Hello,

Our purchasing office buys equipment for the road and bridge authorities of several counties. We are preparing a framework tender for an octocopter camera drone, so that inspectors can look at bearings, parapets and slopes without closing a lane. We expect to call off 200 a year.

It must carry cameras of up to 1.5 kg. On most days that is our camcorder, 0.53 kg and 56 mm wide; some teams use stills cameras up to 135 mm wide. All have the usual 1/4-20 tripod socket. The picture must stay level while the aircraft banks 25°, and the view must reach from 15° above the horizon to straight down. Live video goes to our 5.8 GHz ground receivers.

With the camcorder we need 0.17 h of hover, drawing no more than 610 W from a 14.8 V lithium-polymer pack; our charging trailers are planned on that. It may weigh 5.5 kg ready to fly with the camcorder. With the propellers off it must stand in a vehicle bay 800 mm square and 500 mm high.

It works in dry weather from grass and gravel, and must survive a 0.1 m drop onto its landing gear at full payload. If one rotor stops, the others must have the lift to bring it down. The pilot must see which end is the front. It should fly waypoints out to 250 m.

Bids are judged on price: aim for 4,500 euros without camera, and we cannot pay for tooling separately. Our own mechanics do repairs, so spares must be sold singly, and a bent leg must be changeable at the roadside with hand tools.

We understand that you mill, turn, cut, bend and weld in house, print plastics, and have partners for casting, moulding, laminates, forming, finishing and circuit boards.

The designer's answer:

## What the bridge job asks of the airframe

The mass budget is 4.4 kg with battery and camcorder. The pieces add up to an estimated 4.95 kg, so I size with that. At full payload it becomes 4.95 − 0.53 + 1.5 = 5.9 kg, or 58 N.

Three load cases follow:

- **Full thrust:** 16 N at one motor.
- **Camera in the drop:** 195 N on the camera carrier, which is 13 g on 1.5 kg.
- **Landing gear in the drop:** 13 × 58 N over four legs, about 190 N each.

At 13 g the camera needs about 18 mm of give beneath it, which the model doesn't show; until it does, both drop loads may be too low.

## Choices that the bay, the charger and the price settle

| Question | Taken | Alternative | Why it loses |
|---|---|---|---|
| Rotor circle | arms alternating, motors at 445 and 340 mm | eight equal arms, motors at 412 mm for the same blade gap | 814 mm wide at its best angle; the bay is 800 |
| Propeller | 12 inch | 10 inch | ideal power rises by 12/10, so 610 W becomes about 730 W |
| Plates and arms | aluminium | carbon laminate | lighter, but the sheet costs several times as much |
| Camera drive | servo with 2:1 belt | servo directly on the axis | a third of its 3.2 N m stall is 1.07 N m; roll needs 1.2 |
| Small plastic pieces | printed nylon | moulded | a mould for each shape at 200 drones a year, with nobody paying for tooling |

With its long arms toward the bay's corners, the drone needs a square of 2 × (340 + 24 + 2) = 732 mm. Neighbouring motors stand 315.7 mm apart, which leaves 10.7 mm between the 305 mm propeller discs.

## Lift, current and ten minutes

Hovering at 4.95 kg, each rotor lifts 6.1 N. Ideal power is 35 W each, 283 W in all, so 610 W asks for 46% from battery to air, or 49% if the fused branches take their full 36 W. That is reasonable for large, slow propellers.

610 W is 41 A. Over 0.17 h that uses 7.0 Ah, so I take an 8 Ah pack. With the usual fifth held back, it lasts only 0.155 h. At 77 turns a second and 80% drive efficiency, each motor gives about 0.13 N m, or 0.15 at full payload, against 0.22 rated.

If an outer rotor stops, the aircraft must also stay balanced in roll, pitch and yaw. With no rotor above 16 N, the seven left can then lift 4 × 16 + 11 + 2 × 5.6 = 86 N, against 58 N. Each motor therefore has its own controller, tied to the shared signal lines through resistors, and the main supply has no fuse that could drop the aircraft. Only the four thin branches are fused.

## Arms clamped without crushing

The arms are 10 mm square tube with a 1.2 mm wall. At the hub's edge, 16 N × 359 mm over 111 mm³ gives 52 MPa, against about 275 for 6061-T6. The motor rises some 6 mm at that thrust, which I accept.

Two 1.5 mm plates of 7075, 172 mm across, clamp all eight arms. Sleeves inside and beside each tube stop the squeeze at 0.1 mm. The front arm is red and carries a light strip, so the pilot can see the heading. A clear formed dome covers the boards on the hub.

The flight board rides on four gel dampers. Upright, √(4,000 N/m ÷ 0.055 kg) ÷ 2π gives 43 Hz, below the rotors' 77 Hz.

## Keeping the horizon level

The roll axis lies under the deck, and the tilt axis 123 mm below it. The camcorder's middle sits close to the tilt axis, so tilt works mainly against imbalance.

| Axis | Needed | Rated / peak |
|---|---|---|
| Roll, 30° off plumb | 1.68 kg × 9.81 × 0.133 m × sin 30° = 1.1 N m, plus about 0.1 for the yoke | 1.8 / 3 N m |
| Tilt, 1.5 kg balanced to 20 mm | 0.3 N m | 1.8 / 3 N m |

Tilt travels 110°, so the servo turns 220° of its 270°. A 3:1 belt would need 330°. At 3 N m the belt pulls 196 N on the 15.3 mm pitch radius.

In the drop, the roll bearings take about 133 N each. The 8 mm steel shaft, taken as hinged at the thin beams, then sees 133 N × 28 mm over 50 mm³ = 74 MPa.

The tray is 3 mm 7075 with three slots, which leave 22.2 mm of width. With 195 N in its middle, 195 N × 166 mm ÷ 4 over 33 mm³ is 243 MPa, about half of yield. A camera held off the floor's centre line twists it as well, which has to be worked out before the drop test covers it.

## Battery deck and lattice legs

The battery lies under the hub on a deck hung from four silicone isolators. The camera mount and legs hang from that deck through two cross beams. With about 2.1 kg above them, 2.9 kg below and 4 × 30 N/mm, the isolators bounce near 50 Hz. That is below the rotors' 77 Hz, but not by much: they still pass some 73% of the shake that a rigid joint would, so softer ones have to be sized.

The legs are 4 mm lattice plates. At the root, 190 N puts about 65 MPa into a chord. Even with the bending from their splay, the legs then give only about 1 mm upright. Fore and aft they are soft, and buckling that way has to be worked out.

## Pieces

| Pieces | Material | Process |
|---|---|---|
| Arms, skids | 6061-T6 tube | sawn, anodised; arms also drilled and slotted |
| Centre plates, cross beams, legs, yoke plates, cheeks, tray and its arms | 7075-T6 | routed; tray arms also tapped |
| Deck | 5052-H32 | laser-cut, lips bent |
| Camera slide | 6061-T6 | laser-cut, tapped |
| Deck bars, dome blocks, yoke blocks | 6061-T6 bar | sawn, drilled, tapped; yoke blocks also milled |
| Sleeves, spacers, axles | 6061-T6 | turned |
| Propeller adapters, axle washers | 7075-T6 | turned |
| Roll shaft | 303 stainless | turned, ground |
| Plugs, grommets, brackets, clamps, aerial masts, plug holder | PA12 | powder printed |
| Dome | PETG | vacuum-formed, trimmed |
| Transmitter plate | phenolic laminate | routed |
| Boards | FR4 | assembled by a partner |
| Battery pad, camera pad; barometer cover | EPDM; foam | laser-cut |

Routing needs inside corners of at least 1.3 mm radius. Printed slots get 0.5 mm of play round a plate.

Motors, propellers, servos, belts, pulleys, bearings, radios, isolators and battery are bought.

## Where the leads run

Three AWG18 wires run inside each arm and rise through lined slots to the controllers. The AWG8 battery pair ends in a plug clamped at the right front leg; this plug is the main switch. The roll servo's lead crosses the roll joint along its shaft; the tilt and shutter leads cross it in a loop on the left. The video lead runs down the right rear leg.

## Assembly and repair

1. Plug and wire the arms on the bench, then clamp them between the plates on a flat jig.
2. Fit the power ring and solder the motor wires from above, then stack the boards.
3. Hang the deck, and close the beams round the finished camera mount.
4. Add legs, skids, radios, camera, battery, dome and propellers.

A leg comes off with four M3 bolts. An arm is a workshop job: its wires are unsoldered and the upper plate is lifted.

## Check against the brief

- **Payload 1.5 kg:** to be tested. An estimated 112 N at the 150 A limit is 1.9 times the loaded weight.
- **135 mm camera, 1/4-20 socket:** width met, with 152 mm between bolt heads. The swing of a tall camera is to be worked out once the buyer gives heights, then tested.
- **Level at 25° bank; 15° up to straight down:** travel met with the camcorder, at ±30° and 20° up to 90° down. At 15° up, a wide-angle picture also shows the front propeller, whose tip stands about 26° above the lens; whether that will do must be asked of the buyer. At full roll a tray corner passes an estimated 0.9 mm from a leg, and the legs are soft fore and aft. The tray's corners must be trimmed or the roll travel cut toward 25°, and contact in flight is to be tested.
- **5.8 GHz video:** transmitter fitted; link to be tested.
- **0.17 h, 610 W, 14.8 V:** voltage met; time and power to be tested. The pack must grow to 8.8 Ah, or the buyer agree to a smaller reserve. At full payload I expect only about eight minutes.
- **5.5 kg:** met by the 4.95 kg estimate; to be weighed. The 4.4 kg budget is overrun by 0.55 kg and needs resetting.
- **Bay:** met, 732 mm square and 445 mm high against 800 and 500.
- **Dry weather, grass and gravel:** to be tested. Motors and joints are unsealed, so rain is excluded.
- **0.1 m drop:** to be tested; the legs' fore-and-aft softness is one doubt, the missing give the other. Softer feet or sprung legs must supply it.
- **One rotor stopped:** lift is sufficient on paper; to be tested.
- **Visible front:** red arm and lights fitted; distance to be tested.
- **Waypoints to 250 m:** satellite receiver, navigation board and telemetry fitted; to be tested.
- **4,500 euros, no tooling charge:** not costed. Aluminium sheet, printed nylon and bought drives serve it; the dome needs one forming tool, to be carried in the unit price. A costing must precede the bid.
- **Single spares, roadside leg change:** met. The right legs also carry ties, and the front one a taped radio and the plug holder.

With the camcorder, the centre of mass lies about 7 mm to the right. Setting the camcorder 17 mm to the left brings it to about 5 mm. A camera 135 mm wide has room to move only about 9 mm.

design.py (build123d, millimetres) builds the pieces and their assembly, and ends with product, the parts list, where each made piece names the folder of its shop programs. Its other words: bodies: what moves as one, the first standing still; joins: how the copies of a body hold; joints: a tree, each at 0 in the pose drawn; couples: gears, screws, belts and cables; cables: drawn only; order: each copy with the way it comes from, and how far; show: about six seconds of the product at work; yearly: how many are made in a year; spec: the ratings, loads, sizes and flows of such a product; drives: what moves each axis; tools: tool points with their payload; balances: it walks, flies, swims or balances; harnesses: wires and cables with their ends, holds and runs, cut to length. Part 1 of 3:

FILE: design.py
"""Octocopter camera drone with a roll and tilt camera mount. The lens and the lit front arm point to -y."""

import math

from build123d import *


# Fasteners and sheet
M3_HOLE, M4_HOLE = 3.2, 4.3
PITCHES = {2: 0.4, 3: 0.5, 4: 0.7, 5: 0.8, 6.35: 1.27}
BUTTON_HEADS = {3: (5.7, 1.65, 2), 4: (7.6, 2.2, 2.5)}  # ISO 7380: across, high, key
LOCK_NUTS = {3: (5.5, 2.4, 4), 4: (7, 3.2, 5), 5: (8, 4.7, 6.2)}  # ISO 10511: across flats, hexagon, high
WASHERS = {3: (3.2, 7, 0.5), 5: (5.3, 10, 1)}  # ISO 7089: bore, across, thick
HEAVY_WASHER = (4.3, 12, 1.6)  # DIN 7349 M4
LARGE_WASHER = (3.2, 9, 0.8)  # ISO 7093 M3
SCREWS = {  # thread, length; A2 stainless, with a nylon locking patch where no lock nut follows
    "Hub bolt": (3, 18), "Dome screw": (3, 6), "Motor screw": (3, 16), "Spacer screw": (3, 6), "Ring screw": (3, 6), "Buffer bolt": (4, 25), "Post screw": (4, 10),
    "Deck screw": (3, 8), "Board screw": (3, 6), "Beam screw": (3, 12), "Bracket bolt": (3, 20), "Holder bolt": (3, 25), "Plug bolt": (3, 16), "Leg bolt": (3, 12),
    "Foot bolt": (3, 20), "Pinch bolt": (3, 25), "Pulley screw": (3, 12), "Spline screw": (3, 6), "Servo screw": (3, 12), "Yoke screw": (3, 10),
    "Cheek screw": (3, 10), "Tray screw": (3, 10), "Idle axle bolt": (4, 30), "Drive axle bolt": (4, 40), "Slide screw": (4, 10),
}
NUTS = {  # thread
    "Hub nut": 3, "Stack nut": 3, "Bracket nut": 3, "Plug nut": 3, "Leg nut": 3, "Foot nut": 3, "Pinch nut": 3, "Servo nut": 3, "Axle nut": 4,
    "Shaft nut": 5, "Propeller nut": 5,
}
DOWEL_D, DOWEL_L, DOWEL_DEPTH, DOWEL_TIGHT, DOWEL_FREE = 3, 8, 5.5, 2.98, 3.02  # ISO 2338 and its reamed holes
LEAD_IN = 0.3
SHEET = 3  # cross beams and yoke
CORNER_R = 1.3  # least inside radius of routed pieces
TIE_SLOT, TIE_PITCH = (6, 3), 7  # two slots leave a bridge for a cable tie
TAPE = 1  # foam tape under the radios

# Arms, numbered clockwise from the front one
ARM_Z = 370
ARM, ARM_WALL = 10, 1.2
ARM_BORE = ARM - 2 * ARM_WALL
ARM_ANGLES = [270 - 45 * k for k in range(8)]
LONG_R, SHORT_R = 445, 340
MOTOR_RADII = [LONG_R, SHORT_R] * 4
ARM_ROOT, ARM_OVERHANG = 24, 24
STACK_PITCH = 45
ROOT_BOLT_R = STACK_PITCH / math.sqrt(2)
WIRE_SLOT_W = 7.4
GROMMET_WALL, GROMMET_PLAY, GROMMET_RIM, GROMMET_DEPTH = 0.85, 0.3, 1, 1.8
TIP_SLOT_BACK, TIP_SLOT_L = 42, 24
ROOT_SLOT_R, ROOT_SLOT_L = 49, 18
SLEEVE_D, SLEEVE_BORE, SLEEVE_PLAY, SLEEVE_GRIP = 5.2, 3.4, 0.3, 0.1  # a sleeve stops the squeeze on a tube at the grip
SLEEVE_L, RIM_SLEEVE_L = ARM_BORE - SLEEVE_GRIP, ARM - SLEEVE_GRIP
PLUG_HEAD, PLUG_SHANK, PLUG_TIGHT = 2, ARM_BORE - 0.4, 0.05
TIP_PLUG_L, ROOT_PLUG_L = 41, 22

# Hub
PLATE_R, PLATE_T = 86, 1.5
HUB_LOW, HUB_TOP = ARM_Z - ARM / 2 - PLATE_T, ARM_Z + ARM / 2 + PLATE_T
RIM_BOLT_R, RIM_BOLT_SIDE = 80, (ARM + SLEEVE_D) / 2
SPOKE_W = 19
WINDOW_IN, SHORT_WINDOW_OUT, LONG_WINDOW_OUT = 33, 52, 70
SPACER_ANGLES = [22.5, 157.5, 202.5, 337.5]
BLOCK_ANGLES = [67.5, 112.5, 247.5, 292.5]
BLOCK_OUT, BLOCK_L, BLOCK_BOLT_R, BLOCK_TAP = 87.1, 17, 75, 6.5
DOME_WALL, DOME_SCREW_R = 0.8, 88.8  # least wall; it forms to 1 on average
DOME_INSIDE = [(88, 0), (86.8, 21.5), (37, 76.5), (0, 80.5)]  # radius and height at rim, shoulder, crown and top
DOME_BLENDS = (14, 24)
NOTCH_W, NOTCH_H = 11, 12

# Motor: 35 mm outrunner with 12 teeth and 14 magnets
MOTOR_D, MOTOR_H, MOTOR_BASE_H = 35, 38, 8
MOTOR_HOLES = (25, 19)
MOTOR_SHAFT, MOTOR_TUBE, MOTOR_TUBE_H = 4, 11, 30
MOTOR_BEARING, MOTOR_BEARING_W, MOTOR_BEARING_Z = 9, 4, (3, 26)  # 684ZZ
STATOR_D, STATOR_Z, STATOR_H = 28, 12, 16
SPIGOT_D, SPIGOT_H, SPIGOT_PLAY = 8, 1.5, 0.05
ADAPTER_D, ADAPTER_T, ADAPTER_PCD = 21, 2.5, 15.5
SEAT_D, SEAT_H, STUD_D, STUD_L, STUD_PLAIN = 11, 6, 5, 19, 6

# Propeller, 12 x 4.5 inch
PROP_PITCH, PROP_HUB_D, PROP_HUB_H, PROP_BORE = 114, 13, 8, 5.02
TRAILING_EDGE, CAMBER_AT, BLADE_LEAD = 0.3, 0.4, 0.45  # the last two are shares of the chord, from the nose
# radius, chord, thickness, camber, share of the full pitch angle
BLADE = [(3, 9, 4.2, 0, 0), (9, 9.5, 4, 0, 0.05), (18, 13, 3.4, 0.3, 0.45), (32, 21, 2.8, 0.9, 0.85), (50, 29, 2.8, 1.4, 1),
         (70, 33, 2.7, 1.6, 1), (92, 32, 2.5, 1.5, 1), (114, 27, 2.1, 1.2, 1), (132, 21, 1.7, 0.8, 1), (145, 14, 1.3, 0.4, 1), (152.5, 7, 0.9, 0.25, 1)]
BLADE_ANGLES = [27, 179, 11, 71, 44, 176, 124, 28]

# Boards
BOARD_T = 1.6
RING_FLATS, RING_BORE, RING_BOLT_R, RING_SPACER = 146, 97, 61, 10
RING_Z = HUB_TOP + RING_SPACER
CONTROLLER_W, CONTROLLER_IN, CONTROLLER_OUT, CONTROLLER_R, CONTROLLER_CORNER = 38, 15, 18, 57, 5  # in and out from its pin strips
HEADER_X, HEADER_PITCH, HEADER_ROWS, HEADER_H = 15.4, 2.54, 5, 2.5
CONTROLLER_Z = RING_Z + BOARD_T + HEADER_H
STACK_BOARD, STACK_CORNER, STACK_SPACER, STACK_TURN = 52, 3.5, 12, 45
# The 55 g stack rides on its gel dampers at 21 Hz sideways and 43 Hz upright, under the rotors' 77 and the blades' 155 Hz.
DAMPER_D, DAMPER_WAIST, DAMPER_H, DAMPER_STUD = 8, 5, 10, 5.5
FLIGHT_Z = HUB_TOP + STACK_SPACER + DAMPER_H
NAVIGATION_Z = FLIGHT_Z + BOARD_T + STACK_SPACER
SATELLITE_Z = NAVIGATION_Z + BOARD_T + STACK_SPACER
RING_PADS = {"J1": (60.5, 292.5), "J2": (60.5, 112.5), "J3": (60.5, 67.5), "J4": (64.5, 247.5), "J5": (57.5, 247.5)}  # radius and angle
MAIN_PITCH, MAIN_HOLE, PHASE_PITCH, PHASE_HOLE, PHASE_PADS_Y = 8.5, 4.4, 6, 1.6, -12.6
# Sockets: the angle that their edge faces, and how far anticlockwise from its middle
FLIGHT_SOCKETS = {"J1": (90, -9), "J2": (270, 8), "J3": (90, 8), "J4": (180, 10), "J5": (0, 11), "J6": (0, -2)}
NAVIGATION_SOCKETS, SATELLITE_SOCKET = {"J1": (270, 8), "J2": (90, 0), "J3": (270, -10)}, (90, 0)
BAROMETER_AT, FOAM, FOAM_NOTCH, FOAM_T = (-1.5, -21.5), (7, 5), (3.2, 1), 8  # the notch fits the flight board's MS5611, 3 x 5 x 1
BATTERY_VOLTS, LOADED_AMPS, BURST_AMPS = 14.8, 55, 150  # from the battery: hovering with the rated payload, and at the limit
PHASE_AMPS, MOTOR_PEAK_AMPS, SERVO_AMPS = 15, 30, 2
SERVO_BOARD, SERVO_BOARD_AT, SERVO_BOARD_HOLES = (58, 26), (-31, -42.5), 50
SOUNDER_D, SOUNDER_H, SOUNDER_X = 23, 10, 18
MAST_L, MAST_W, MAST_AT, MAST_TURN, MAST_FOOT, WHISKER = 64, 4, (4, 9), 45, 3, 31  # receiver aerials
PATCH, PATCH_H, FEED_D, FEED_HOLE = 25, 4, 0.8, 1
RECEIVER = (33, 47, 15)
STRIP_FROM, STRIP_L, STRIP_W, STRIP_LEDS = 98, 290, 8, 24

# Deck and battery
BUFFER_D, BUFFER_H, BUFFER_HOLE, BUFFER_SLEEVE = 12, 6, 8.5, 6  # as fitted; free, each half is 6.6 high
POST_X, POST_Y, POST_L = 66, 34, 40
DECK_TOP = HUB_LOW - BUFFER_H - HEAVY_WASHER[2] - POST_L
DECK_L, DECK_T, DECK_BEND_R, LIP_W, LIP_H = 156, 1.9, 2, 40, 8  # a lip at each end of the battery
DECK_Z = DECK_TOP - DECK_T
DROP_X, DROP_Y = 15, 37  # where leads pass down through hub and deck
DECK_WINDOW, DECK_TIE = (28, 17), (-38, 39)
BATTERY, BATTERY_X, BATTERY_PLAY = (166, 54, 38), -4, 1  # off centre against the plug and the radios on the right
LIP_SPAN = BATTERY[0] + 2 * (BATTERY_PLAY - DECK_BEND_R)  # between the bends of the two lips
BATTERY_PAD, PAD_T = (150, 46), 1.5
BATTERY_Z = DECK_TOP + PAD_T
POWER_PLUG, POWER_PLUG_AT, POWER_PLUG_NOSE, POWER_PINS = (27, 13, 24), (161, -60, 282), 12, 14  # EC8: each half's width, thickness and length
HOLDER_T, HOLDER_WALL, HOLDER_H, HOLDER_EAR = 4, 2, 12, 9
HOLDER_BOLT_Y = POWER_PLUG[0] / 2 + HOLDER_WALL + HOLDER_EAR / 2
STRAP_X, STRAP_W, STRAP_T = 46, 16, 1
BAR, BAR_L = 8, 152
BAR_Z = DECK_Z - BAR / 2
BAR_DECK_X, BAR_BEAM_X = (-62, 62), (-71, -12, 12, 71)

# Landing gear
ROLL_Z = 282
BEAM_Y = 57  # inner faces of the cross beams
BEAM_EDGE = [(12, 270), (66, 293), (120, 293), (123, 282), (135, 282), (135, 307), (85, 330)]  # x, z of the right half
BEAM_WINDOWS = [[(110.5, 302), (121, 302), (121, 309), (110.5, 314)], [(96, 302), (108, 302), (108, 315), (96, 320.5)]]
BEAM_EYES, BEAM_EYE_D = [(83, 321), (56, 304)], 5
BEAM_LIGHTENING = [(16, 317), (66, 317), (66, 325), (16, 325)]
BEAM_TIE = (24, 297)
LEG_T = 4
LEG_Y = BEAM_Y + SHEET + LEG_T / 2
BRACKET_BOLTS, HEAD_BOLT = [(129, 301), (129, 287)], (95, 297)
LEG_OUTER, LEG_INNER = ((123, 282), (178, 36)), ((99, 293), (170, 36))  # x, z of the two edges
LEG_HEAD = [(135, 282), (135, 305), (123, 305), (121, 301), (90, 301), (90, 293)]
LEG_CHORD = 3.3
# height at the outer chord, height at the inner chord, width
LEG_RUNGS = [(282, 291, 3), (275, 262, 2), (240, 246, 3.5), (227, 213, 2), (195, 199, 3.5), (178, 167, 2), (152, 154, 3.5), (133, 126, 2),
             (107, 107, 3.5), (85, 82, 2), (62, 62, 2)]
BRACKET_X, BRACKET_Z, BRACKET_W, BRACKET_H, BRACKET_T = 130, 294, 16, 30, 14
SKID_X, SKID_Z, SKID_D, SKID_WALL, SKID_L = 182, 9, 13, 1, 400
CAP_D, CAP_L, CAP_END, CAP_BORE = 2 * SKID_Z, 14, 4, SKID_D - 0.5
FOOT_X, FOOT_W, FOOT_LOW, FOOT_BOLT_Z = -5, 10, 8, 13  # from the skid's axis
CLAMP_D, CLAMP_T, CLAMP_H, CLAMP_LUG = 16.2, 22, 18, 17
PINCH_X, PINCH_EAR, PINCH_PITCH, PINCH_Z, PINCH_SLIT = -11.5, 15, 14, 4.2, 1.4
PRINT_PLAY = 0.5  # of a plate in a sintered slot
RADIO, RADIO_AT, RADIO_LEAN, RADIO_AERIAL = (46, 28, 10), (140, 191), 32, 72
SENDER, SENDER_AT, SENDER_LEAN, SENDER_Y = (40, 23, 12), (156, 40), 29, 95
SENDER_PLATE = [(-2, 33), (-16, 48), (-46, 31), (-36, 14), (-15, 26)]  # from the skid's axis

# Belt drives of both camera axes: HTD 3M, 9 wide, 2 to 1
BELT_PITCH, BELT_W, BELT_TEETH, BELT_CENTRES = 3, 9, 56, 47.38
BELT_BACK, BELT_LAND, BELT_TOOTH = 0.8, 0.38, [(0.4, 1.1), (0.85, 0.55), (1, 0)]
BIG_TEETH, SMALL_TEETH = 32, 16
PULLEY_FACE, PULLEY_FLANGE, BIG_BOSS, SMALL_BOSS, PULLEY_PCD = 10, 1, 2, 0.5, 16
BIG_L = BIG_BOSS + PULLEY_FACE + 2 * PULLEY_FLANGE
BELT_MIDDLE = BIG_BOSS + PULLEY_FLANGE + PULLEY_FACE / 2
SERVO_L, SERVO_W, SERVO_UP, SERVO_DOWN, SERVO_AXIS = 40.4, 20, 10, 26.7, 10.1  # standard servo
SERVO_EARS, SERVO_EAR_T, SERVO_HOLES, SERVO_WINDOW = 54.5, 2.5, (49.5, 10), (42, 21)
SERVO_COLLAR, SPLINE_D, SPLINE_TOP, SPLINE_GRIP, PULLEY_WEB = 11.6, 5.9, 15.4, 3.4, 2
SERVO_MIDDLE = SERVO_AXIS - SERVO_L / 2
SERVO_SEAT = BIG_L + SMALL_BOSS + SPLINE_TOP - SPLINE_GRIP  # from the large pulley's foot to the servo's ears
BEARING_BORE, BEARING_D, BEARING_W, BEARING_FLANGE_D, BEARING_FLANGE = 8, 16, 5, 18, 1.1  # F688ZZ
BEARING_SEAT, JOURNAL_D, SPACER_D, SPACER_BORE = 16.03, 7.99, 10.2, 8.1
SHAFT_STUD, SHAFT_STUD_L, SHAFT_PLAIN, SHAFT_PILOT = 5, 11, 2, 5.02  # the roll shaft's M5 ends, and their bores in the cross beams
AXLE_SPIGOT, AXLE_SPIGOT_L, AXLE_PILOT, AXLE_BORE, AXLE_WASHER_D, AXLE_WASHER_T = 6.48, 5, 6.5, 4.1, 10, 1.5
AXLE_FLOAT = 0.4  # each way, of the left tilt bearing on its greased journal
WAVE_D, WAVE_BORE, WAVE_T, WAVE_H, WAVE_SEAT = 14, 8.2, 0.15, 0.6, 3  # 1.08 high when free: 25 N on the roll bearings

# Camera mount; heights count from the roll axis, or on the tray from the tilt axis
ROLL_POSE, TILT_POSE = 3.5, 5
ROLL_RANGE, TILT_RANGE = (-30, 30), (-20, 90)
TILT_DROP = 123
ROLL_BELT_DIP = 30
FIXED_PULLEY_TURN = ROLL_BELT_DIP + ROLL_POSE - TILT_POSE
ROLL_SERVO_X, ROLL_SERVO_Z = -BELT_CENTRES * math.cos(math.radians(ROLL_BELT_DIP)), -BELT_CENTRES * math.sin(math.radians(ROLL_BELT_DIP))
YOKE_Y = BEAM_Y - SERVO_SEAT  # outer faces of the yoke plates
TRAY_X, TRAY_DROP, TRAY_T, TRAY_ARM_T = 86, 48, 3, 6
TRAY_REBATE, TRAY_OVERHANG, TRAY_SCREW_PITCH, TRAY_TAP = 0.5, 1.5, 15, 9
TRAY_Y, TRAY_W, TRAY_FOOT, TRAY_EYE_R, TRAY_TAPER = 14, 42, 25, 12, 18
TRAY_SLOT_L, TRAY_SLOT_PITCH, TRIPOD_SLOT = 132, 13, 6.6  # slots for a 1/4-20 UNC tripod screw
LEFT_CHEEK_X, RIGHT_CHEEK_X = -97, TRAY_X + SERVO_SEAT - SERVO_EAR_T - SHEET  # inner faces
CHEEK_FOOT_R = 17
YOKE_BLOCK_T, YOKE_BLOCK_H, YOKE_BLOCK_Z, YOKE_BLOCK_L = 8, 20, -29, 2 * (YOKE_Y - SHEET)
YOKE_BLOCK_X = (LEFT_CHEEK_X + YOKE_BLOCK_T / 2, RIGHT_CHEEK_X - YOKE_BLOCK_T / 2)
YOKE_EDGE = [(76, -23), (82, -66), (101, -66), (RIGHT_CHEEK_X, -50), (RIGHT_CHEEK_X, -18), (82, -14), (70, -7), (10, 13),
             (-10, 13), (-70, -7), (-82, -14), (LEFT_CHEEK_X, -18), (LEFT_CHEEK_X, -62), (-93, -62)]
FRONT_YOKE_BELLY = [(-85, -38), (-21, -38), (-17, -23)]
REAR_YOKE_BELLY = [(-83, -29), (-75, -38), (-40, -36), (-38, -23)]
YOKE_TIES, CHEEK_TIES = [(-58, -26), (-30, -11), (22, -11), (64, -15)], [(-14, 20), (8, 62)]
LANYARD_EYE = (48, -18)
YOKE_SCREW_PITCH, CHEEK_SCREW_PITCH, CHEEK_DOWEL_PITCH, YOKE_TAP = 11, 24, 35, 8
FRONT_SPACER_L = BEAM_Y - BIG_L - YOKE_Y - BEARING_FLANGE
REAR_SPACER_L = BEAM_Y - YOKE_Y - BEARING_FLANGE - WAVE_H
TILT_SPACER_L = RIGHT_CHEEK_X - BEARING_FLANGE - TRAY_X - BIG_L
JOURNAL_L, IDLE_JOURNAL_L = BEARING_W - 0.2, BEARING_W + 2 * AXLE_FLOAT
DRIVE_AXLE_L = BIG_L + TILT_SPACER_L + JOURNAL_L
IDLE_AXLE_D, IDLE_AXLE_SHOULDER, IDLE_AXLE_BODY = 16, 1.5, -LEFT_CHEEK_X - BEARING_FLANGE - TRAY_X - AXLE_FLOAT
SLIDE_W, SLIDE_T, SLIDE_FRONT, SLIDE_REAR = 32, 4.76, -44, 66
SLIDE_Z = TRAY_T - TRAY_DROP
SLIDE_SCREWS = [(-10, TRAY_Y), (10, TRAY_Y)]
# A camera with a heavy lens is screwed on further back, through an outer slot of the tray; the tripod spacer is then left out.
TRIPOD_HOLES = [(0, TRAY_Y - TRAY_SLOT_PITCH), (0, TRAY_Y + TRAY_SLOT_PITCH)]
TRIPOD_D, TRIPOD_L, TRIPOD_Y, TRIPOD_TRAVEL = 6.35, 14, -24, 16  # 1/4-20 UNC
PAD_L = 84
CAMERA_W, CAMERA_H, CAMERA_FRONT, CAMERA_REAR = 56, 57.5, -18, 78  # from the tripod socket
LENS_D, LENS_Z, LENS_L = 54, 31.5, 30

ON_FLOOR = (Align.CENTER, Align.CENTER, Align.MIN)
HANGING = (Align.CENTER, Align.CENTER, Align.MAX)


def polar(radius, angle):
    return radius * math.cos(math.radians(angle)), radius * math.sin(math.radians(angle))


def both_sides(points):
    return [(side * x, y) for side in (1, -1) for x, y in points]


def symmetric(half):
    """A closed outline from its right half."""
    return [*half, *[(-x, y) for x, y in reversed(half)]]


def rounded(points, radius):
    """A polygon with every corner rounded."""
    with BuildSketch(mode=Mode.PRIVATE) as outline:
        with BuildLine():
            Polyline(*points, close=True)
        make_face()
        fillet(outline.vertices(), radius)
    return outline.sketch


def tie_slots():
    with BuildSketch(mode=Mode.PRIVATE) as slots:
        with GridLocations(0, TIE_PITCH, 1, 2):
            SlotOverall(*TIE_SLOT)
    return slots.sketch


def end_circles(part, radius):
    """The circular edges of one radius on a piece's lowest and highest faces."""
    levels = part.edges().filter_by(GeomType.CIRCLE).group_by(Axis.Z)
    return [edge for edge in levels[0] + levels[-1] if abs(edge.radius - radius) < 0.001]


# ---------------------------------------------------------------- airframe


def arm(motor_r):
    """Square tube along x, measured from the hub's centre."""
    with BuildPart() as tube:
        with BuildSketch(Plane.YZ.offset(ARM_ROOT)):
            Rectangle(ARM, ARM)
            Rectangle(ARM_BORE, ARM_BORE, mode=Mode.SUBTRACT)
        extrude(amount=motor_r + ARM_OVERHANG - ARM_ROOT)
        with Locations(*[(x, 0) for x in arm_holes(motor_r)]):
            Hole(M3_HOLE / 2)
        with BuildSketch():  # the phase wires enter from below
            with Locations((motor_r - TIP_SLOT_BACK, 0)):
                SlotOverall(TIP_SLOT_L, WIRE_SLOT_W)
        extrude(amount=-ARM, mode=Mode.SUBTRACT)
        with BuildSketch():  # and leave upward inside the hub
            with Locations((ROOT_SLOT_R, 0)):
                SlotOverall(ROOT_SLOT_L, WIRE_SLOT_W)
        extrude(amount=ARM, mode=Mode.SUBTRACT)
    return tube.part


def arm_holes(motor_r):
    return ROOT_BOLT_R, motor_r - MOTOR_HOLES[0] / 2, motor_r + MOTOR_HOLES[0] / 2


def make_long_arm():
    return arm(LONG_R)


def make_short_arm():
    return arm(SHORT_R)


def bush(outside, bore, length):
    with BuildPart() as ring:
        Cylinder(outside / 2, length, align=ON_FLOOR)
        chamfer(ring.edges().sort_by(Axis.Z)[-1], 0.3)
        Hole(bore / 2)
    return ring.part


def sleeve(length):
    blank = bush(SLEEVE_D, SLEEVE_BORE, length)
    with BuildPart() as ring:
        add(blank)
        chamfer(end_circles(ring.part, SLEEVE_BORE / 2)[-1], LEAD_IN / 2)
    return ring.part


def make_crush_sleeve():
    return sleeve(SLEEVE_L)


def make_rim_sleeve():
    return sleeve(RIM_SLEEVE_L)


def grommet(opening, depth):
    """Lining that keeps wires off the metal; opening gives the hole's outline, grown by so much all round."""
    rim, neck, bore = [opening(grow) for grow in (GROMMET_RIM, -GROMMET_PLAY / 2, -GROMMET_PLAY / 2 - GROMMET_WALL)]
    with BuildPart() as lining:
        extrude(rim, amount=GROMMET_WALL, dir=(0, 0, -1))
        extrude(neck, amount=depth, dir=(0, 0, 1))
        extrude(bore, amount=depth, both=True, mode=Mode.SUBTRACT)
    return lining.part


def make_arm_grommet():
    return grommet(lambda grow: SlotOverall(TIP_SLOT_L + 2 * grow, WIRE_SLOT_W + 2 * grow), GROMMET_DEPTH)


def make_root_grommet():
    return grommet(lambda grow: SlotOverall(ROOT_SLOT_L + 2 * grow, WIRE_SLOT_W + 2 * grow), PLATE_T + ARM_WALL + GROMMET_PLAY)


def make_window_grommet():
    return grommet(lambda grow: hub_window(LONG_WINDOW_OUT, grow), HUB_TOP - HUB_LOW + GROMMET_WALL)


def make_deck_grommet():
    return grommet(deck_window, DECK_T + GROMMET_WALL)


def tube_plug(length, depths, nose):
    """End plug that stops on its head and carries the crush sleeves to the screw holes; y is up, and the nose slopes on that side."""
    with BuildPart() as plug:
        Box(PLUG_SHANK, PLUG_SHANK, length, align=HANGING)
        chamfer(plug.edges().group_by(Axis.Z)[0].sort_by(Axis.Y)[-1], nose)
        Box(ARM, ARM, PLUG_HEAD, align=ON_FLOOR)
        chamfer(plug.edges().group_by(Axis.Z)[-1], 0.6)
        with BuildSketch(Plane.XZ):  # crush ribs centre it in the tube
            rib = (ARM_BORE + PLUG_TIGHT) / 2
            Polygon(*symmetric([(PLUG_SHANK / 2, nose - length), (rib, nose + 2 - length), (rib, 0)]), align=None)
        extrude(amount=0.6, both=True)
        with Locations(*[Pos(0, 0, -depth) * Rot(90, 0, 0) for depth in depths]):
            Hole((SLEEVE_D + SLEEVE_PLAY) / 2)
    return plug.part


def make_arm_plug():
    return tube_plug(TIP_PLUG_L, [ARM_OVERHANG + side * MOTOR_HOLES[0] / 2 for side in (-1, 1)], 1)


def make_root_plug():
    """Its ramp turns the phase wires up through the slot as they are pushed in."""
    return tube_plug(ROOT_PLUG_L, [ROOT_BOLT_R - ARM_ROOT], PLUG_SHANK - 1)


def hub_window(outer, grow=0):
    """The opening between two spokes, along x."""
    half, inner, outer = math.radians(22.5), WINDOW_IN - grow, outer + grow
    near, far = [r * math.tan(half) - (SPOKE_W / 2 - grow) / math.cos(half) for r in (inner, outer)]
    return rounded([(inner, -near), (outer, -far), (outer, far), (inner, near)], 4 + grow)


def make_centre_plate():
    with BuildPart() as plate:
        with BuildSketch():
            Circle(PLATE_R)
            for angles, outer in ((SPACER_ANGLES, SHORT_WINDOW_OUT), (BLOCK_ANGLES, LONG_WINDOW_OUT)):
                window = hub_window(outer)
                with Locations(*[Rot(0, 0, a) for a in angles]):
                    add(window, mode=Mode.SUBTRACT)
            with PolarLocations(ROOT_SLOT_R, 8):
                SlotOverall(ROOT_SLOT_L, WIRE_SLOT_W, mode=Mode.SUBTRACT)
        extrude(amount=PLATE_T)
        with PolarLocations(0, 8):
            with Locations((ROOT_BOLT_R, 0), (RIM_BOLT_R, RIM_BOLT_SIDE), (RIM_BOLT_R, -RIM_BOLT_SIDE)):
                Hole(M3_HOLE / 2)
        with Locations(*[polar(RING_BOLT_R, a) for a in SPACER_ANGLES], *[polar(BLOCK_BOLT_R, a) for a in BLOCK_ANGLES]):
            Hole(M3_HOLE / 2)
        with GridLocations(2 * POST_X, 2 * POST_Y, 2, 2):
            Hole(BUFFER_HOLE / 2)
    return plate.part


def make_dome_block():
    with BuildPart() as block:
        with Locations((-BLOCK_L / 2, 0)):
            Box(BLOCK_L, ARM, ARM)
        with Locations((BLOCK_BOLT_R - BLOCK_OUT, 0)):
            Hole(M3_HOLE / 2)
        with Locations(Plane.YZ):
            Hole(1.5, BLOCK_TAP)
    return block.part


def dome_body(grow, below=0):
    """The room under the dome, grown outward and carried on below the rim."""
    rim, shoulder, crown, top = [Vector(p) for p in DOME_INSIDE]
    start = rim + (rim - shoulder) * (below + 2) / shoulder.Y
    with BuildPart(mode=Mode.PRIVATE) as body:
        with BuildSketch(Plane.XZ) as section:
            with BuildLine():
                Polyline(*[(-p.X, p.Y) for p in (crown, shoulder, start)], start, shoulder, crown)
                ThreePointArc(crown, top, (-crown.X, crown.Y))
            make_face()
            for corner, radius in zip((shoulder, crown), DOME_BLENDS):
                fillet(section.vertices().filter_by_position(Axis.Y, corner.Y - 0.01, corner.Y + 0.01), radius)
            if grow:
                offset(amount=grow)
            with Locations((0, -below)):
                Rectangle(2 * PLATE_R, 2 * PLATE_R, align=Align.MIN, mode=Mode.INTERSECT)
        revolve(axis=Axis.Z)
    return body.part


def make_dome():
    outside, inside = dome_body(DOME_WALL), dome_body(0, 1)
    with BuildPart() as dome:
        add(outside)
        add(inside, mode=Mode.SUBTRACT)
        for angle in ARM_ANGLES[:4]:
            with BuildSketch(Plane.YZ.rotated((0, 0, angle))):
                Rectangle(NOTCH_W, 2 * NOTCH_H)
            extrude(amount=2 * PLATE_R, both=True, mode=Mode.SUBTRACT)
        with Locations(*[Pos(0, 0, ARM_Z - HUB_LOW) * Rot(0, 0, a) * Rot(0, 90, 0) for a in BLOCK_ANGLES[:2]]):
            Hole(1.7)
    return dome.part


def make_light_strip():
    with BuildPart() as strip:
        Box(STRIP_L, STRIP_W, 0.6, align=ON_FLOOR)
        with GridLocations(STRIP_L / (STRIP_LEDS + 1), 0, STRIP_LEDS, 1):
            Box(3.5, 2.8, 2, align=ON_FLOOR)
    return strip.part


# ---------------------------------------------------------------- rotors

MOTOR_TAPS = [(side * MOTOR_HOLES[0] / 2, 0) for side in (1, -1)] + [(0, side * MOTOR_HOLES[1] / 2) for side in (1, -1)]


def make_motor_base():
    with BuildPart() as base:
        Cylinder(MOTOR_D / 2, MOTOR_BASE_H, align=ON_FLOOR)
        chamfer(base.edges().sort_by(Axis.Z)[0], 2.5)
        Cylinder(MOTOR_TUBE / 2, MOTOR_TUBE_H, align=ON_FLOOR)
        Hole(MOTOR_BEARING / 2 - 1)
        Cylinder(MOTOR_BEARING / 2, MOTOR_BEARING_Z[0] + MOTOR_BEARING_W, align=ON_FLOOR, mode=Mode.SUBTRACT)
        with Locations((0, 0, MOTOR_BEARING_Z[1])):
            Cylinder(MOTOR_BEARING / 2, MOTOR_BEARING_W, align=ON_FLOOR, mode=Mode.SUBTRACT)
        with Locations(*MOTOR_TAPS):
            Hole(1.5)
        with PolarLocations(11, 4, 45):  # cooling air
            Hole(2.5)
    return base.part


def make_motor_bearing():
    return bush(MOTOR_BEARING, MOTOR_SHAFT + 0.04, MOTOR_BEARING_W)


def make_motor_stator():
    with BuildPart() as stator:
        with BuildSketch(Plane.XY.offset(STATOR_Z)):
            Circle(STATOR_D / 2)
            with PolarLocations(STATOR_D / 2, 12, 15):
                Rectangle(13, 0.8, mode=Mode.SUBTRACT)
            Circle(MOTOR_TUBE / 2, mode=Mode.SUBTRACT)
        extrude(amount=STATOR_H)
        with Locations((0, 0, STATOR_Z + STATOR_H / 2)):
            with PolarLocations(10.4, 12):  # a coil on each tooth
                Box(4.6, 3.2, STATOR_H + 4)
    return stator.part


def make_motor_bell():
    skirt, low, shoulder = MOTOR_D / 2, MOTOR_BASE_H + 0.6, MOTOR_H - 5
    with BuildPart() as bell:
        with BuildSketch(Plane.XZ):
            Polygon((0, 1), (MOTOR_SHAFT / 2, 1), (MOTOR_SHAFT / 2, MOTOR_TUBE_H + 0.1), (3, MOTOR_TUBE_H + 0.1), (6, shoulder), (skirt - 4, shoulder),
                    (skirt - 1.2, shoulder - 2), (skirt - 1.2, low), (skirt, low), (skirt, shoulder), (ADAPTER_D / 2 + 0.5, MOTOR_H), (0, MOTOR_H), align=None)
        revolve(axis=Axis.Z)
        with Locations((0, 0, MOTOR_BEARING_Z[0] - 0.1)):  # circlip
            Cylinder(3.3, 0.6, align=HANGING)
        with Locations((0, 0, STATOR_Z)):
            with PolarLocations(STATOR_D / 2 + 1.5, 14):  # magnets
                Box(2.2, 5, STATOR_H, align=ON_FLOOR)
        with Locations((0, 0, MOTOR_H)):
            with PolarLocations(13.6, 6, 30):  # cooling air
                Cylinder(2.3, 8, align=HANGING, mode=Mode.SUBTRACT)
            with PolarLocations(ADAPTER_PCD / 2, 3):
                Cylinder(1, 6, align=HANGING, mode=Mode.SUBTRACT)
            Cylinder(SPIGOT_D / 2, SPIGOT_H + 0.5, align=HANGING, mode=Mode.SUBTRACT)
    return bell.part


def make_propeller_adapter():
    with BuildPart() as adapter:
        Cylinder(ADAPTER_D / 2, ADAPTER_T, align=ON_FLOOR)
        Cylinder(SEAT_D / 2, SEAT_H, align=ON_FLOOR)
        Cylinder(STUD_D / 2, SEAT_H + STUD_L, align=ON_FLOOR)
        chamfer(adapter.edges().sort_by(Axis.Z)[-1], 0.6)
        Cylinder((SPIGOT_D - SPIGOT_PLAY) / 2, SPIGOT_H, align=HANGING)
        chamfer(adapter.edges().sort_by(Axis.Z)[0], 0.3)
        with PolarLocations(ADAPTER_PCD / 2, 3):
            Hole(1.1)
    return adapter.part


def aerofoil(chord, thick, camber):
    """NACA four-digit section with its nose toward +x: from the trailing edge over the back and along the face."""
    points = []
    for k in range(-8, 9):
        x = (k / 8) ** 2
        half = 5 * thick * (0.2969 * math.sqrt(x) - 0.126 * x - 0.3516 * x**2 + 0.2843 * x**3 - 0.1036 * x**4) + TRAILING_EDGE * x / 2
        mean = camber * (1 - ((x - CAMBER_AT) / (CAMBER_AT if x < CAMBER_AT else 1 - CAMBER_AT)) ** 2)
        points.append((chord * (BLADE_LEAD - x), mean - math.copysign(half, k)))
    return points


def blade(hand):
    """One blade along x; hand is 1 for anticlockwise."""
    with BuildPart(mode=Mode.PRIVATE) as wing:
        for radius, chord, thick, camber, share in BLADE:
            angle = hand * share * math.atan2(PROP_PITCH, 2 * math.pi * radius)
            points = [(hand * x, y) for x, y in aerofoil(chord, thick, camber)]
            outline = [Edge.make_spline(points, parameters=list(range(len(points)))), Edge.make_line(points[-1], points[0])]
            with BuildSketch(Plane((radius, 0, 0), (0, math.cos(angle), math.sin(angle)), (1, 0, 0))):
                make_face(outline)
        loft()
    return wing.part


def propeller(hand):
    wing = blade(hand)
    with BuildPart() as prop:
        with PolarLocations(0, 2):
            add(wing)
        with BuildSketch(Plane.XZ):  # the hub is barrelled for draft
            with BuildLine():
                rim, half = PROP_HUB_D / 2, PROP_HUB_H / 2
                ThreePointArc((rim - 0.4, -half), (rim, 0), (rim - 0.4, half))
                Polyline((rim - 0.4, half), (0, half), (0, -half), (rim - 0.4, -half))
            make_face()
        revolve(axis=Axis.Z)
        Cylinder(PROP_BORE / 2, 2 * PROP_HUB_H, mode=Mode.SUBTRACT)
    return prop.part


def make_clockwise_propeller():
    return propeller(-1)


def make_anticlockwise_propeller():
    return propeller(1)


# ---------------------------------------------------------------- boards and radios

CONTROLLER_SEATS = [Rot(0, 0, a - 90) * Pos(0, CONTROLLER_R) for a in ARM_ANGLES]
HEADER_SEATS = [seat * Pos(side * HEADER_X, 0) for seat in CONTROLLER_SEATS for side in (-1, 1)]


def make_power_board():
    with BuildPart() as board:
        with BuildSketch():
            RegularPolygon(RING_FLATS / 2, 8, major_radius=False, rotation=22.5)
            Circle(RING_BORE / 2, mode=Mode.SUBTRACT)
            with Locations(*[polar(RING_BOLT_R, a) for a in SPACER_ANGLES]):
                Circle(M3_HOLE / 2, mode=Mode.SUBTRACT)
            with Locations(*[polar(RING_PADS["J1"][0] + side * MAIN_PITCH / 2, RING_PADS["J1"][1]) for side in (1, -1)]):
                Circle(MAIN_HOLE / 2, mode=Mode.SUBTRACT)
            with Locations(*HEADER_SEATS):
                with GridLocations(HEADER_PITCH, HEADER_PITCH, 2, HEADER_ROWS):
                    Circle(0.5, mode=Mode.SUBTRACT)
        extrude(amount=BOARD_T)
    return board.part


def make_motor_controller():
    with BuildPart() as board:
        with BuildSketch() as outline:
            with Locations((0, -CONTROLLER_IN)):
                Rectangle(CONTROLLER_W, CONTROLLER_IN + CONTROLLER_OUT, align=(Align.CENTER, Align.MIN))
            chamfer(outline.vertices().group_by(Axis.Y)[0], CONTROLLER_CORNER)
            with Locations((0, PHASE_PADS_Y)):
                with GridLocations(PHASE_PITCH, 0, 3, 1):
                    Circle(PHASE_HOLE / 2, mode=Mode.SUBTRACT)
            with Locations((-HEADER_X, 0), (HEADER_X, 0)):
                with GridLocations(HEADER_PITCH, HEADER_PITCH, 2, HEADER_ROWS):
                    Circle(0.5, mode=Mode.SUBTRACT)
        extrude(amount=BOARD_T)
    return board.part


def make_pin_header():
    with BuildPart() as header:
        Box(2 * HEADER_PITCH, HEADER_ROWS * HEADER_PITCH, HEADER_H)
        with GridLocations(HEADER_PITCH, HEADER_PITCH, 2, HEADER_ROWS):
            Box(0.64, 0.64, HEADER_H + 6)
    return header.part


def stack_board():
    with BuildPart() as board:
        with BuildSketch():
            RectangleRounded(STACK_BOARD, STACK_BOARD, STACK_CORNER)
        extrude(amount=BOARD_T)
        with GridLocations(STACK_PITCH, STACK_PITCH, 2, 2):
            Hole(M3_HOLE / 2)
    return board.part


def make_flight_board():
    return stack_board()


def make_barometer_foam():
    """Black open-cell pad that keeps sunlight and draughts off the barometer; only its two feet are glued, so the ports breathe."""
    with BuildPart() as pad:
        with BuildSketch():
            RectangleRounded(*FOAM, 0.5, align=(Align.CENTER, Align.MIN))
            RectangleRounded(FOAM_NOTCH[0], 2 * FOAM_NOTCH[1], 0.5, mode=Mode.SUBTRACT)
        extrude(amount=FOAM_T)
    return pad.part


def make_navigation_board():
    return stack_board()


def make_satellite_board():
    blank = stack_board()
    with BuildPart() as board:
        add(blank)
        Hole(FEED_HOLE / 2)
    return board.part


def make_servo_board():
    with BuildPart() as board:
        with BuildSketch():
            RectangleRounded(*SERVO_BOARD, 2)
        extrude(amount=BOARD_T)
        with GridLocations(SERVO_BOARD_HOLES, 0, 2, 1):
            Hole(M3_HOLE / 2)
    return board.part


def make_sounder():
    with BuildPart() as sounder:
        Cylinder(SOUNDER_D / 2, SOUNDER_H, align=ON_FLOOR)
        chamfer(sounder.edges().sort_by(Axis.Z)[-1], 1)
        with Locations((0, 0, SOUNDER_H)):
            Hole(2, 3)
        Cylinder(SOUNDER_D / 2 - 1, TAPE, align=HANGING)  # its pad of foam tape
    return sounder.part


def make_aerial_mast():
    """Holds a receiver aerial clear of the metal; it stands on a cross beam's two middle screws."""
    with BuildPart() as mast:
        with Locations(Pos(*MAST_AT, MAST_FOOT / 2) * Rot(0, -MAST_TURN, 0)):
            Box(MAST_W, MAST_W, MAST_L, align=ON_FLOOR)
        with BuildSketch():
            SlotCenterToCenter(2 * BAR_BEAM_X[2], BAR)
            with Locations((MAST_AT[0], MAST_AT[1] / 2)):
                RectangleRounded(2.5 * MAST_W, MAST_AT[1] + 1.5 * MAST_W, 1)
            with GridLocations(2 * BAR_BEAM_X[2], 0, 2, 1):
                Circle(1.7, mode=Mode.SUBTRACT)
        extrude(amount=MAST_FOOT)
    return mast.part


def make_patch_aerial():
    with BuildPart() as patch:
        Box(PATCH, PATCH, PATCH_H, align=ON_FLOOR)
        chamfer(patch.edges().filter_by(Axis.Z), 1.5)
        Cylinder(1, PATCH_H + 0.5, align=ON_FLOOR)
        Cylinder(FEED_D / 2, BOARD_T + 1, align=HANGING)
    return patch.part


def case(size, corner):
    with BuildPart(mode=Mode.PRIVATE) as box:
        Box(*size, align=ON_FLOOR)
        fillet(box.edges().filter_by(Axis.Z), corner)
        chamfer(box.edges().group_by(Axis.Z)[-1], corner / 3)
        Box(size[0] - 8, size[1] - 6, TAPE, align=HANGING)  # its pad of foam tape
    return box.part


def make_receiver():
    return case(RECEIVER, 3)


def make_telemetry_radio():
    box = case(RADIO, 3)
    with BuildPart() as radio:
        add(box)
        with Locations(Pos(RADIO[0] / 2, 0, RADIO[2] / 2) * Rot(0, 90, 0)):
            Cylinder(4.5, 12, align=ON_FLOOR)
            Cylinder(3.8, RADIO_AERIAL, align=ON_FLOOR)
        fillet(radio.edges().sort_by(Axis.X)[-1], 3)
    return radio.part


def make_video_transmitter():
    box = case(SENDER, 2)
    with BuildPart() as sender:
        add(box)
        with Locations((0, 0, SENDER[2])):
            with GridLocations(0, 4, 1, 5):  # cooling fins
                Box(SENDER[0] - 10, 2, 2, align=HANGING, mode=Mode.SUBTRACT)
    return sender.part


def make_cloverleaf_aerial():
    with BuildPart() as aerial:
        Cylinder(4, 4, align=ON_FLOOR)
        Cylinder(2, 14, align=ON_FLOOR)
        with Locations(*[Rot(0, 0, 120 * k) * Pos(7.5, 0, 11) * Rot(50, 0, 0) for k in range(3)]):
            Torus(7, 1.1)
    return aerial.part


# ---------------------------------------------------------------- deck and landing gear


def deck_window(grow=0):
    with BuildSketch(mode=Mode.PRIVATE) as window:
        RectangleRounded(*[size + 2 * grow for size in DECK_WINDOW], 5 + grow)
    return window.sketch


def battery_windows():
    """Openings under the battery, in the deck and its pad."""
    with BuildSketch(mode=Mode.PRIVATE) as windows:
        with Locations((-54, 0), (-20, 0), (54, 0)):
            RectangleRounded(28, 30, 6)
    return windows.sketch


def deck_floor():
    """The flat between the two lips."""
    slots, window, openings = tie_slots(), deck_window(), battery_windows()
    with BuildSketch(mode=Mode.PRIVATE) as floor:
        RectangleRounded(DECK_L, 2 * BEAM_Y - 0.4, 6)
        add(openings, mode=Mode.SUBTRACT)
        with Locations((DROP_X, DROP_Y), (DROP_X, -DROP_Y)):
            add(window, mode=Mode.SUBTRACT)
        with GridLocations(2 * STRAP_X, BATTERY[1] + 3, 2, 2):
            SlotOverall(STRAP_W + 4, 3, mode=Mode.SUBTRACT)
        with Locations(DECK_TIE):
            add(slots, mode=Mode.SUBTRACT)
        with GridLocations(2 * POST_X, 2 * POST_Y, 2, 2):
            Circle(M4_HOLE / 2, mode=Mode.SUBTRACT)
        with GridLocations(2 * BAR_DECK_X[1], 2 * BEAM_Y - BAR, 2, 2):
            Circle(1.7, mode=Mode.SUBTRACT)
        with Locations(SERVO_BOARD_AT):
            with GridLocations(SERVO_BOARD_HOLES, 0, 2, 1):
                Circle(1.7, mode=Mode.SUBTRACT)
    return floor.sketch


def make_deck():
    floor = deck_floor()
    with BuildPart() as deck:
        with BuildSketch(Plane.XZ):
            with Locations((BATTERY_X, LIP_H)):
                RectangleRounded(LIP_SPAN + 2 * (DECK_BEND_R + DECK_T), 2 * LIP_H, DECK_BEND_R + DECK_T)
                RectangleRounded(LIP_SPAN + 2 * DECK_BEND_R, 2 * (LIP_H - DECK_T), DECK_BEND_R, mode=Mode.SUBTRACT)
                Rectangle(2 * DECK_L, LIP_H, align=(Align.CENTER, Align.MIN), mode=Mode.SUBTRACT)
            Rectangle(DECK_L, 2 * LIP_H, mode=Mode.SUBTRACT)
        extrude(amount=LIP_W / 2, both=True)
        extrude(floor, amount=DECK_T)
    return deck.part


def make_battery_pad():
    openings = battery_windows()
    with BuildPart() as pad:
        with BuildSketch():
            RectangleRounded(*BATTERY_PAD, 3)
            add(openings, mode=Mode.SUBTRACT)
        extrude(amount=PAD_T)
    return pad.part


def power_plug():
    """One half of the plug pair, standing on the face where they meet."""
    wide, thick, long = POWER_PLUG
    with BuildPart(mode=Mode.PRIVATE) as half:
        with BuildSketch():
            SlotOverall(wide, thick)
            with Locations((-wide / 4, 0)):  # the square side is the key
                RectangleRounded(wide / 2, thick, 3)
        extrude(amount=long)
        chamfer(half.edges().group_by(Axis.Z)[0] + half.edges().group_by(Axis.Z)[-1], 0.5)
    return half.part


def make_main_plug():
    blank = power_plug()
    with BuildPart() as plug:
        add(blank)
        with GridLocations(POWER_PINS, 0, 2, 1):
            Cylinder(5.3, POWER_PLUG_NOSE, align=ON_FLOOR, mode=Mode.SUBTRACT)
            with Locations((0, 0, 1)):
                Cylinder(4, POWER_PLUG_NOSE, align=ON_FLOOR)
    return plug.part


def make_battery_plug():
    blank = power_plug()
    with BuildPart() as plug:
        add(blank)
        with GridLocations(POWER_PINS, 0, 2, 1):
            Cylinder(5.2, POWER_PLUG_NOSE - 0.5, align=HANGING)
            Cylinder(4, POWER_PLUG_NOSE, align=HANGING, mode=Mode.SUBTRACT)
        with Locations(*[(0, side * POWER_PLUG[1] / 2, z) for side in (1, -1) for z in (8, 12, 16)]):  # finger grooves
            Box(POWER_PINS, 1.2, 2, mode=Mode.SUBTRACT)
    return plug.part


def make_plug_holder():
    """Slit collar about the main plug, on an arm from the two bolts of the right front leg bracket."""
    wide, thick, _ = POWER_PLUG
    reach, face = BRACKET_BOLTS[0][0] - POWER_PLUG_AT[0], BEAM_Y + (SHEET + LEG_T + BRACKET_T) / 2 + POWER_PLUG_AT[1]
    with BuildPart() as holder:
        with BuildSketch(Plane.XZ.offset(face)):
            with Locations((reach, 0)):
                RectangleRounded(9, BRACKET_H - 6, 4)
                Rectangle(-reach - thick / 2 - 1, HOLDER_H, align=(Align.MIN, Align.CENTER))
            with Locations(*[(reach, z - BRACKET_Z) for _, z in BRACKET_BOLTS]):
                Circle(1.7, mode=Mode.SUBTRACT)
        extrude(amount=HOLDER_T)
        with BuildSketch():
            RectangleRounded(thick + 2 * HOLDER_WALL, wide + 2 * HOLDER_WALL, 3 + HOLDER_WALL)
            with Locations((BRACKET_X + BRACKET_W / 2 + 0.5 - POWER_PLUG_AT[0], -face)):  # the arm is thicker past the bracket
                Rectangle(-reach / 2, HOLDER_T, align=Align.MIN)
            with Locations((0, wide / 2)):
                Rectangle(HOLDER_EAR, HOLDER_WALL + HOLDER_EAR, align=(Align.CENTER, Align.MIN))
                Rectangle(PINCH_SLIT, HOLDER_WALL + HOLDER_EAR, align=(Align.CENTER, Align.MIN), mode=Mode.SUBTRACT)
            RectangleRounded(thick + 0.1, wide + 0.1, 3, mode=Mode.SUBTRACT)
        extrude(amount=HOLDER_H / 2, both=True)
        with Locations(Pos(0, HOLDER_BOLT_Y) * Rot(0, 90, 0)):
            Hole(1.7)
    return holder.part


def make_deck_bar():
    with BuildPart() as bar:
        Box(BAR_L, BAR, BAR)
        with Locations(*[(x, 0) for x in BAR_DECK_X], *[Pos(x, 0) * Rot(90, 0, 0) for x in BAR_BEAM_X]):
            Hole(1.5)
    return bar.part


def make_battery():
    with BuildPart() as pack:
        Box(*BATTERY, align=ON_FLOOR)
        fillet(pack.edges(), 3)
    return pack.part


def make_battery_strap():
    with BuildPart() as strap:
        with BuildSketch(Plane.YZ) as loop:
            with Locations((0, (BATTERY[2] - PAD_T - DECK_T) / 2)):
                Rectangle(BATTERY[1] + 2 * STRAP_T, BATTERY[2] + PAD_T + DECK_T + 2 * STRAP_T)
                Rectangle(BATTERY[1], BATTERY[2] + PAD_T + DECK_T, mode=Mode.SUBTRACT)
            fillet(loop.vertices().group_by(Axis.Y)[-2], 3)
            fillet(loop.vertices().group_by(Axis.Y)[-1], 3 + STRAP_T)
        extrude(amount=STRAP_W / 2, both=True)
    return strap.part


def make_cross_beam():
    """Truss plate about the roll axis."""
    outline, slots = rounded(symmetric(BEAM_EDGE), 3), tie_slots()
    windows = [rounded([(side * x, z) for x, z in window], 2) for window in (*BEAM_WINDOWS, BEAM_LIGHTENING) for side in (1, -1)]
    with BuildPart() as beam:
        with BuildSketch():
            with Locations((0, -ROLL_Z)):
                add(outline)
                add(windows, mode=Mode.SUBTRACT)
                with Locations(BEAM_TIE):
                    add(slots, mode=Mode.SUBTRACT)
        extrude(amount=SHEET)
        with Locations((0, -ROLL_Z)):
            with Locations(*both_sides(BEAM_EYES)):
                Hole(BEAM_EYE_D / 2)
            with Locations(*both_sides([*BRACKET_BOLTS, HEAD_BOLT]), *[(x, BAR_Z) for x in BAR_BEAM_X]):
                Hole(M3_HOLE / 2)
        Hole(SHAFT_PILOT / 2)
        with PolarLocations(PULLEY_PCD / 2, 4, FIXED_PULLEY_TURN):
            Hole(M3_HOLE / 2)
    return beam.part


def on_leg(edge, z, inset=0):
    (x0, z0), (x1, z1) = edge
    return x0 + (x1 - x0) * (z - z0) / (z1 - z0) + inset, z


def foot():
    """The tongue that sits in a skid clamp, from the skid's axis: inner top corner round to outer top corner."""
    left, right = FOOT_X - FOOT_W / 2, FOOT_X + FOOT_W / 2
    return [(left, CLAMP_H + 0.5), (left, FOOT_LOW), (right, FOOT_LOW), (right, CLAMP_H + 0.5)]

def make_leg():
    """Lattice plate about the skid's axis."""
    tongue = [(SKID_X + x, SKID_Z + z) for x, z in foot()]
    outline = rounded([*LEG_INNER, *tongue, *LEG_OUTER[::-1], *LEG_HEAD], 1.5)
    windows = [rounded([on_leg(LEG_INNER, low[1] + low[2] / 2, LEG_CHORD), on_leg(LEG_OUTER, low[0] + low[2] / 2, -LEG_CHORD),
                        on_leg(LEG_OUTER, high[0] - high[2] / 2, -LEG_CHORD), on_leg(LEG_INNER, high[1] - high[2] / 2, LEG_CHORD)], CORNER_R)
               for high, low in zip(LEG_RUNGS, LEG_RUNGS[1:])]
    with BuildPart() as leg:
        with BuildSketch():
            with Locations((-SKID_X, -SKID_Z)):
                add(outline)
                add(windows, mode=Mode.SUBTRACT)
        extrude(amount=LEG_T)
        with Locations((FOOT_X, FOOT_BOLT_Z), *[(x - SKID_X, z - SKID_Z) for x, z in (*BRACKET_BOLTS, HEAD_BOLT)]):
            Hole(M3_HOLE / 2)
    return leg.part


def make_leg_bracket():
    """Fork over the ends of cross beam and leg."""
    with BuildPart() as bracket:
        with BuildSketch():
            RectangleRounded(BRACKET_W, BRACKET_H, 5)
        extrude(amount=BRACKET_T / 2, both=True)
        chamfer(bracket.edges().group_by(Axis.Z)[0] + bracket.edges().group_by(Axis.Z)[-1], 0.8)
        with Locations((-2.5, 0)):
            Box(BRACKET_W, BRACKET_H, SHEET + LEG_T + PRINT_PLAY, mode=Mode.SUBTRACT)
        with Locations(*[(x - BRACKET_X, z - BRACKET_Z) for x, z in BRACKET_BOLTS]):
            Hole(1.7)
    return bracket.part


def make_skid_clamp():
    """Slit collar about the skid's axis. The foot bolt's head bears on the leg's tongue and draws it against one wall of the pocket, so the foot has no play."""
    with BuildPart() as clamp:
        with BuildSketch():
            Circle(CLAMP_D / 2)
            with Locations((-PINCH_EAR, 0)):
                RectangleRounded(CLAMP_LUG, CLAMP_H, 0.6, align=Align.MIN)
            with Locations((-PINCH_EAR / 2, PINCH_Z)):
                Rectangle(PINCH_EAR, PINCH_SLIT, mode=Mode.SUBTRACT)
            Circle(SKID_D / 2 + 0.05, mode=Mode.SUBTRACT)
        extrude(amount=CLAMP_T / 2, both=True)
        with Locations((FOOT_X, FOOT_LOW, -LEG_T / 2)):
            Box(FOOT_W + PRINT_PLAY, CLAMP_H, LEG_T + PRINT_PLAY, align=(Align.CENTER, Align.MIN, Align.MIN), mode=Mode.SUBTRACT)
        with Locations((FOOT_X, FOOT_BOLT_Z)):
            Cylinder(3.1, CLAMP_T, align=ON_FLOOR, mode=Mode.SUBTRACT)
        with Locations((FOOT_X, FOOT_BOLT_Z), *[Pos(PINCH_X, 0, side * PINCH_PITCH / 2) * Rot(90, 0, 0) for side in (1, -1)]):
            Hole(1.7)
    return clamp.part


def make_skid():
    with BuildPart() as skid:
        Cylinder(SKID_D / 2, SKID_L)
        Hole(SKID_D / 2 - SKID_WALL)
    return skid.part


def make_skid_cap():
    with BuildPart() as cap:
        with Locations((0, 0, CAP_END)):
            Cylinder(CAP_D / 2, CAP_L, align=HANGING)
        fillet(cap.edges().sort_by(Axis.Z)[-1], 5)
        Cylinder(CAP_BORE / 2, CAP_L, align=HANGING, mode=Mode.SUBTRACT)
    return cap.part


def make_transmitter_plate():
    outline = rounded([*foot(), *SENDER_PLATE], 1.5)
    with BuildPart() as plate:
        extrude(outline, amount=LEG_T, dir=(0, 0, 1))
        with Locations((FOOT_X, FOOT_BOLT_Z)):
            Hole(M3_HOLE / 2)
    return plate.part


# ---------------------------------------------------------------- camera mount


def servo_cutout():
    """Window and ear holes for a standard servo, about its output."""
    with BuildSketch(mode=Mode.PRIVATE) as cutout:
        with Locations((SERVO_MIDDLE, 0)):
            RectangleRounded(*SERVO_WINDOW, CORNER_R)
            with GridLocations(*SERVO_HOLES, 2, 2):
                Circle(M3_HOLE / 2)
    return cutout.sketch


def yoke_plate(belly):
    """Cross plate about the roll axis."""
    outline = rounded(YOKE_EDGE + belly, 2)
    with BuildPart(mode=Mode.PRIVATE) as plate:
        extrude(outline, amount=SHEET, dir=(0, 0, 1))
        Hole(BEARING_SEAT / 2)
        chamfer(end_circles(plate.part, BEARING_SEAT / 2)[-1], LEAD_IN)
        with Locations(*[(x, YOKE_BLOCK_Z) for x in YOKE_BLOCK_X]):
            Hole(DOWEL_FREE / 2)
            with GridLocations(0, YOKE_SCREW_PITCH, 1, 2):
                Hole(M3_HOLE / 2)
    return plate.part


def make_front_yoke_plate():
    blank, cutout = yoke_plate(FRONT_YOKE_BELLY), servo_cutout()
    with BuildPart() as plate:
        add(blank)
        with BuildSketch():
            with Locations((ROLL_SERVO_X, ROLL_SERVO_Z)):
                add(cutout)
        extrude(amount=SHEET, mode=Mode.SUBTRACT)
    return plate.part


def make_rear_yoke_plate():
    blank, slots = yoke_plate(REAR_YOKE_BELLY), tie_slots()
    with BuildPart() as plate:
        add(blank)
        with BuildSketch():
            with Locations(*YOKE_TIES):
                add(slots)
        extrude(amount=SHEET, mode=Mode.SUBTRACT)
        with Locations(LANYARD_EYE):
            Hole(M3_HOLE / 2)
        mirror(about=Plane.YZ, mode=Mode.REPLACE)  # it faces the rear
    return plate.part


def make_yoke_block():
    with BuildPart() as block:
        Box(YOKE_BLOCK_L, YOKE_BLOCK_H, YOKE_BLOCK_T)
        with GridLocations(CHEEK_SCREW_PITCH, YOKE_SCREW_PITCH, 2, 2):
            Hole(1.5)
        with Locations(*[Plane.YZ.offset(side * YOKE_BLOCK_L / 2) for side in (1, -1)]):
            with GridLocations(YOKE_SCREW_PITCH, 0, 2, 1):
                Cylinder(1.5, 2 * YOKE_TAP, mode=Mode.SUBTRACT)
            Cylinder(DOWEL_TIGHT / 2, 2 * DOWEL_DEPTH, mode=Mode.SUBTRACT)
        with GridLocations(CHEEK_DOWEL_PITCH, 0, 2, 1):
            Hole(DOWEL_TIGHT / 2)
    return block.part


def cheek(corner):
    """Side plate about the tilt axis."""
    middle = TILT_DROP + YOKE_BLOCK_Z
    with BuildPart(mode=Mode.PRIVATE) as plate:
        with BuildSketch() as outline:
            Polygon(*symmetric([(CHEEK_FOOT_R, -CHEEK_FOOT_R), (YOKE_Y, middle - YOKE_BLOCK_H), (YOKE_Y, middle + YOKE_BLOCK_H / 2)]), align=None)
            fillet(outline.vertices().group_by(Axis.Y)[0], corner)
            fillet(outline.vertices().group_by(Axis.Y)[-1], 2)
        extrude(amount=SHEET)
        Hole(BEARING_SEAT / 2)
        chamfer(end_circles(plate.part, BEARING_SEAT / 2)[-1], LEAD_IN)
        with Locations((0, middle)):
            with GridLocations(CHEEK_DOWEL_PITCH, 0, 2, 1):
                Hole(DOWEL_FREE / 2)
            with GridLocations(CHEEK_SCREW_PITCH, YOKE_SCREW_PITCH, 2, 2):
                Hole(M3_HOLE / 2)
    return plate.part


def make_left_cheek():
    blank, slots = cheek(CHEEK_FOOT_R), tie_slots()
    with BuildPart() as plate:
        add(blank)
        with BuildSketch():
            with Locations(*CHEEK_TIES):
                add(slots, rotation=90)
        extrude(amount=SHEET, mode=Mode.SUBTRACT)
    return plate.part


def make_right_cheek():
    blank, cutout = cheek(4), servo_cutout()
    with BuildPart() as plate:
        add(blank)
        with BuildSketch():
            with Locations(Pos(0, BELT_CENTRES) * Rot(0, 0, 90)):
                add(cutout)
        extrude(amount=SHEET, mode=Mode.SUBTRACT)
    return plate.part


def make_roll_shaft():
    with BuildPart() as shaft:
        Cylinder(JOURNAL_D / 2, 2 * BEAM_Y)
        chamfer(shaft.edges().filter_by(GeomType.CIRCLE), LEAD_IN)
        Cylinder(SHAFT_STUD / 2, 2 * (BEAM_Y + SHAFT_STUD_L))
        chamfer(end_circles(shaft.part, SHAFT_STUD / 2), 0.6)
    return shaft.part


def make_front_spacer():
    return bush(SPACER_D, SPACER_BORE, FRONT_SPACER_L)


def make_rear_spacer():
    blank = bush(SPACER_D, SPACER_BORE, REAR_SPACER_L)
    with BuildPart() as spacer:
        add(blank)
        Cylinder(WAVE_D / 2, WAVE_SEAT, align=ON_FLOOR)
        Hole(SPACER_BORE / 2)
    return spacer.part


def make_wave_washer():
    rise = (WAVE_H - WAVE_T) / 2
    rims = [Edge.make_spline([(*polar(d / 2, a), rise + polar(rise, 3 * a)[0]) for a in range(0, 360, 10)], periodic=True) for d in (WAVE_BORE, WAVE_D)]
    with BuildPart() as washer:
        extrude(Face.make_surface_from_curves(*rims), amount=WAVE_T, dir=(0, 0, 1))
    return washer.part


def make_tilt_spacer():
    return bush(SPACER_D, SPACER_BORE, TILT_SPACER_L)
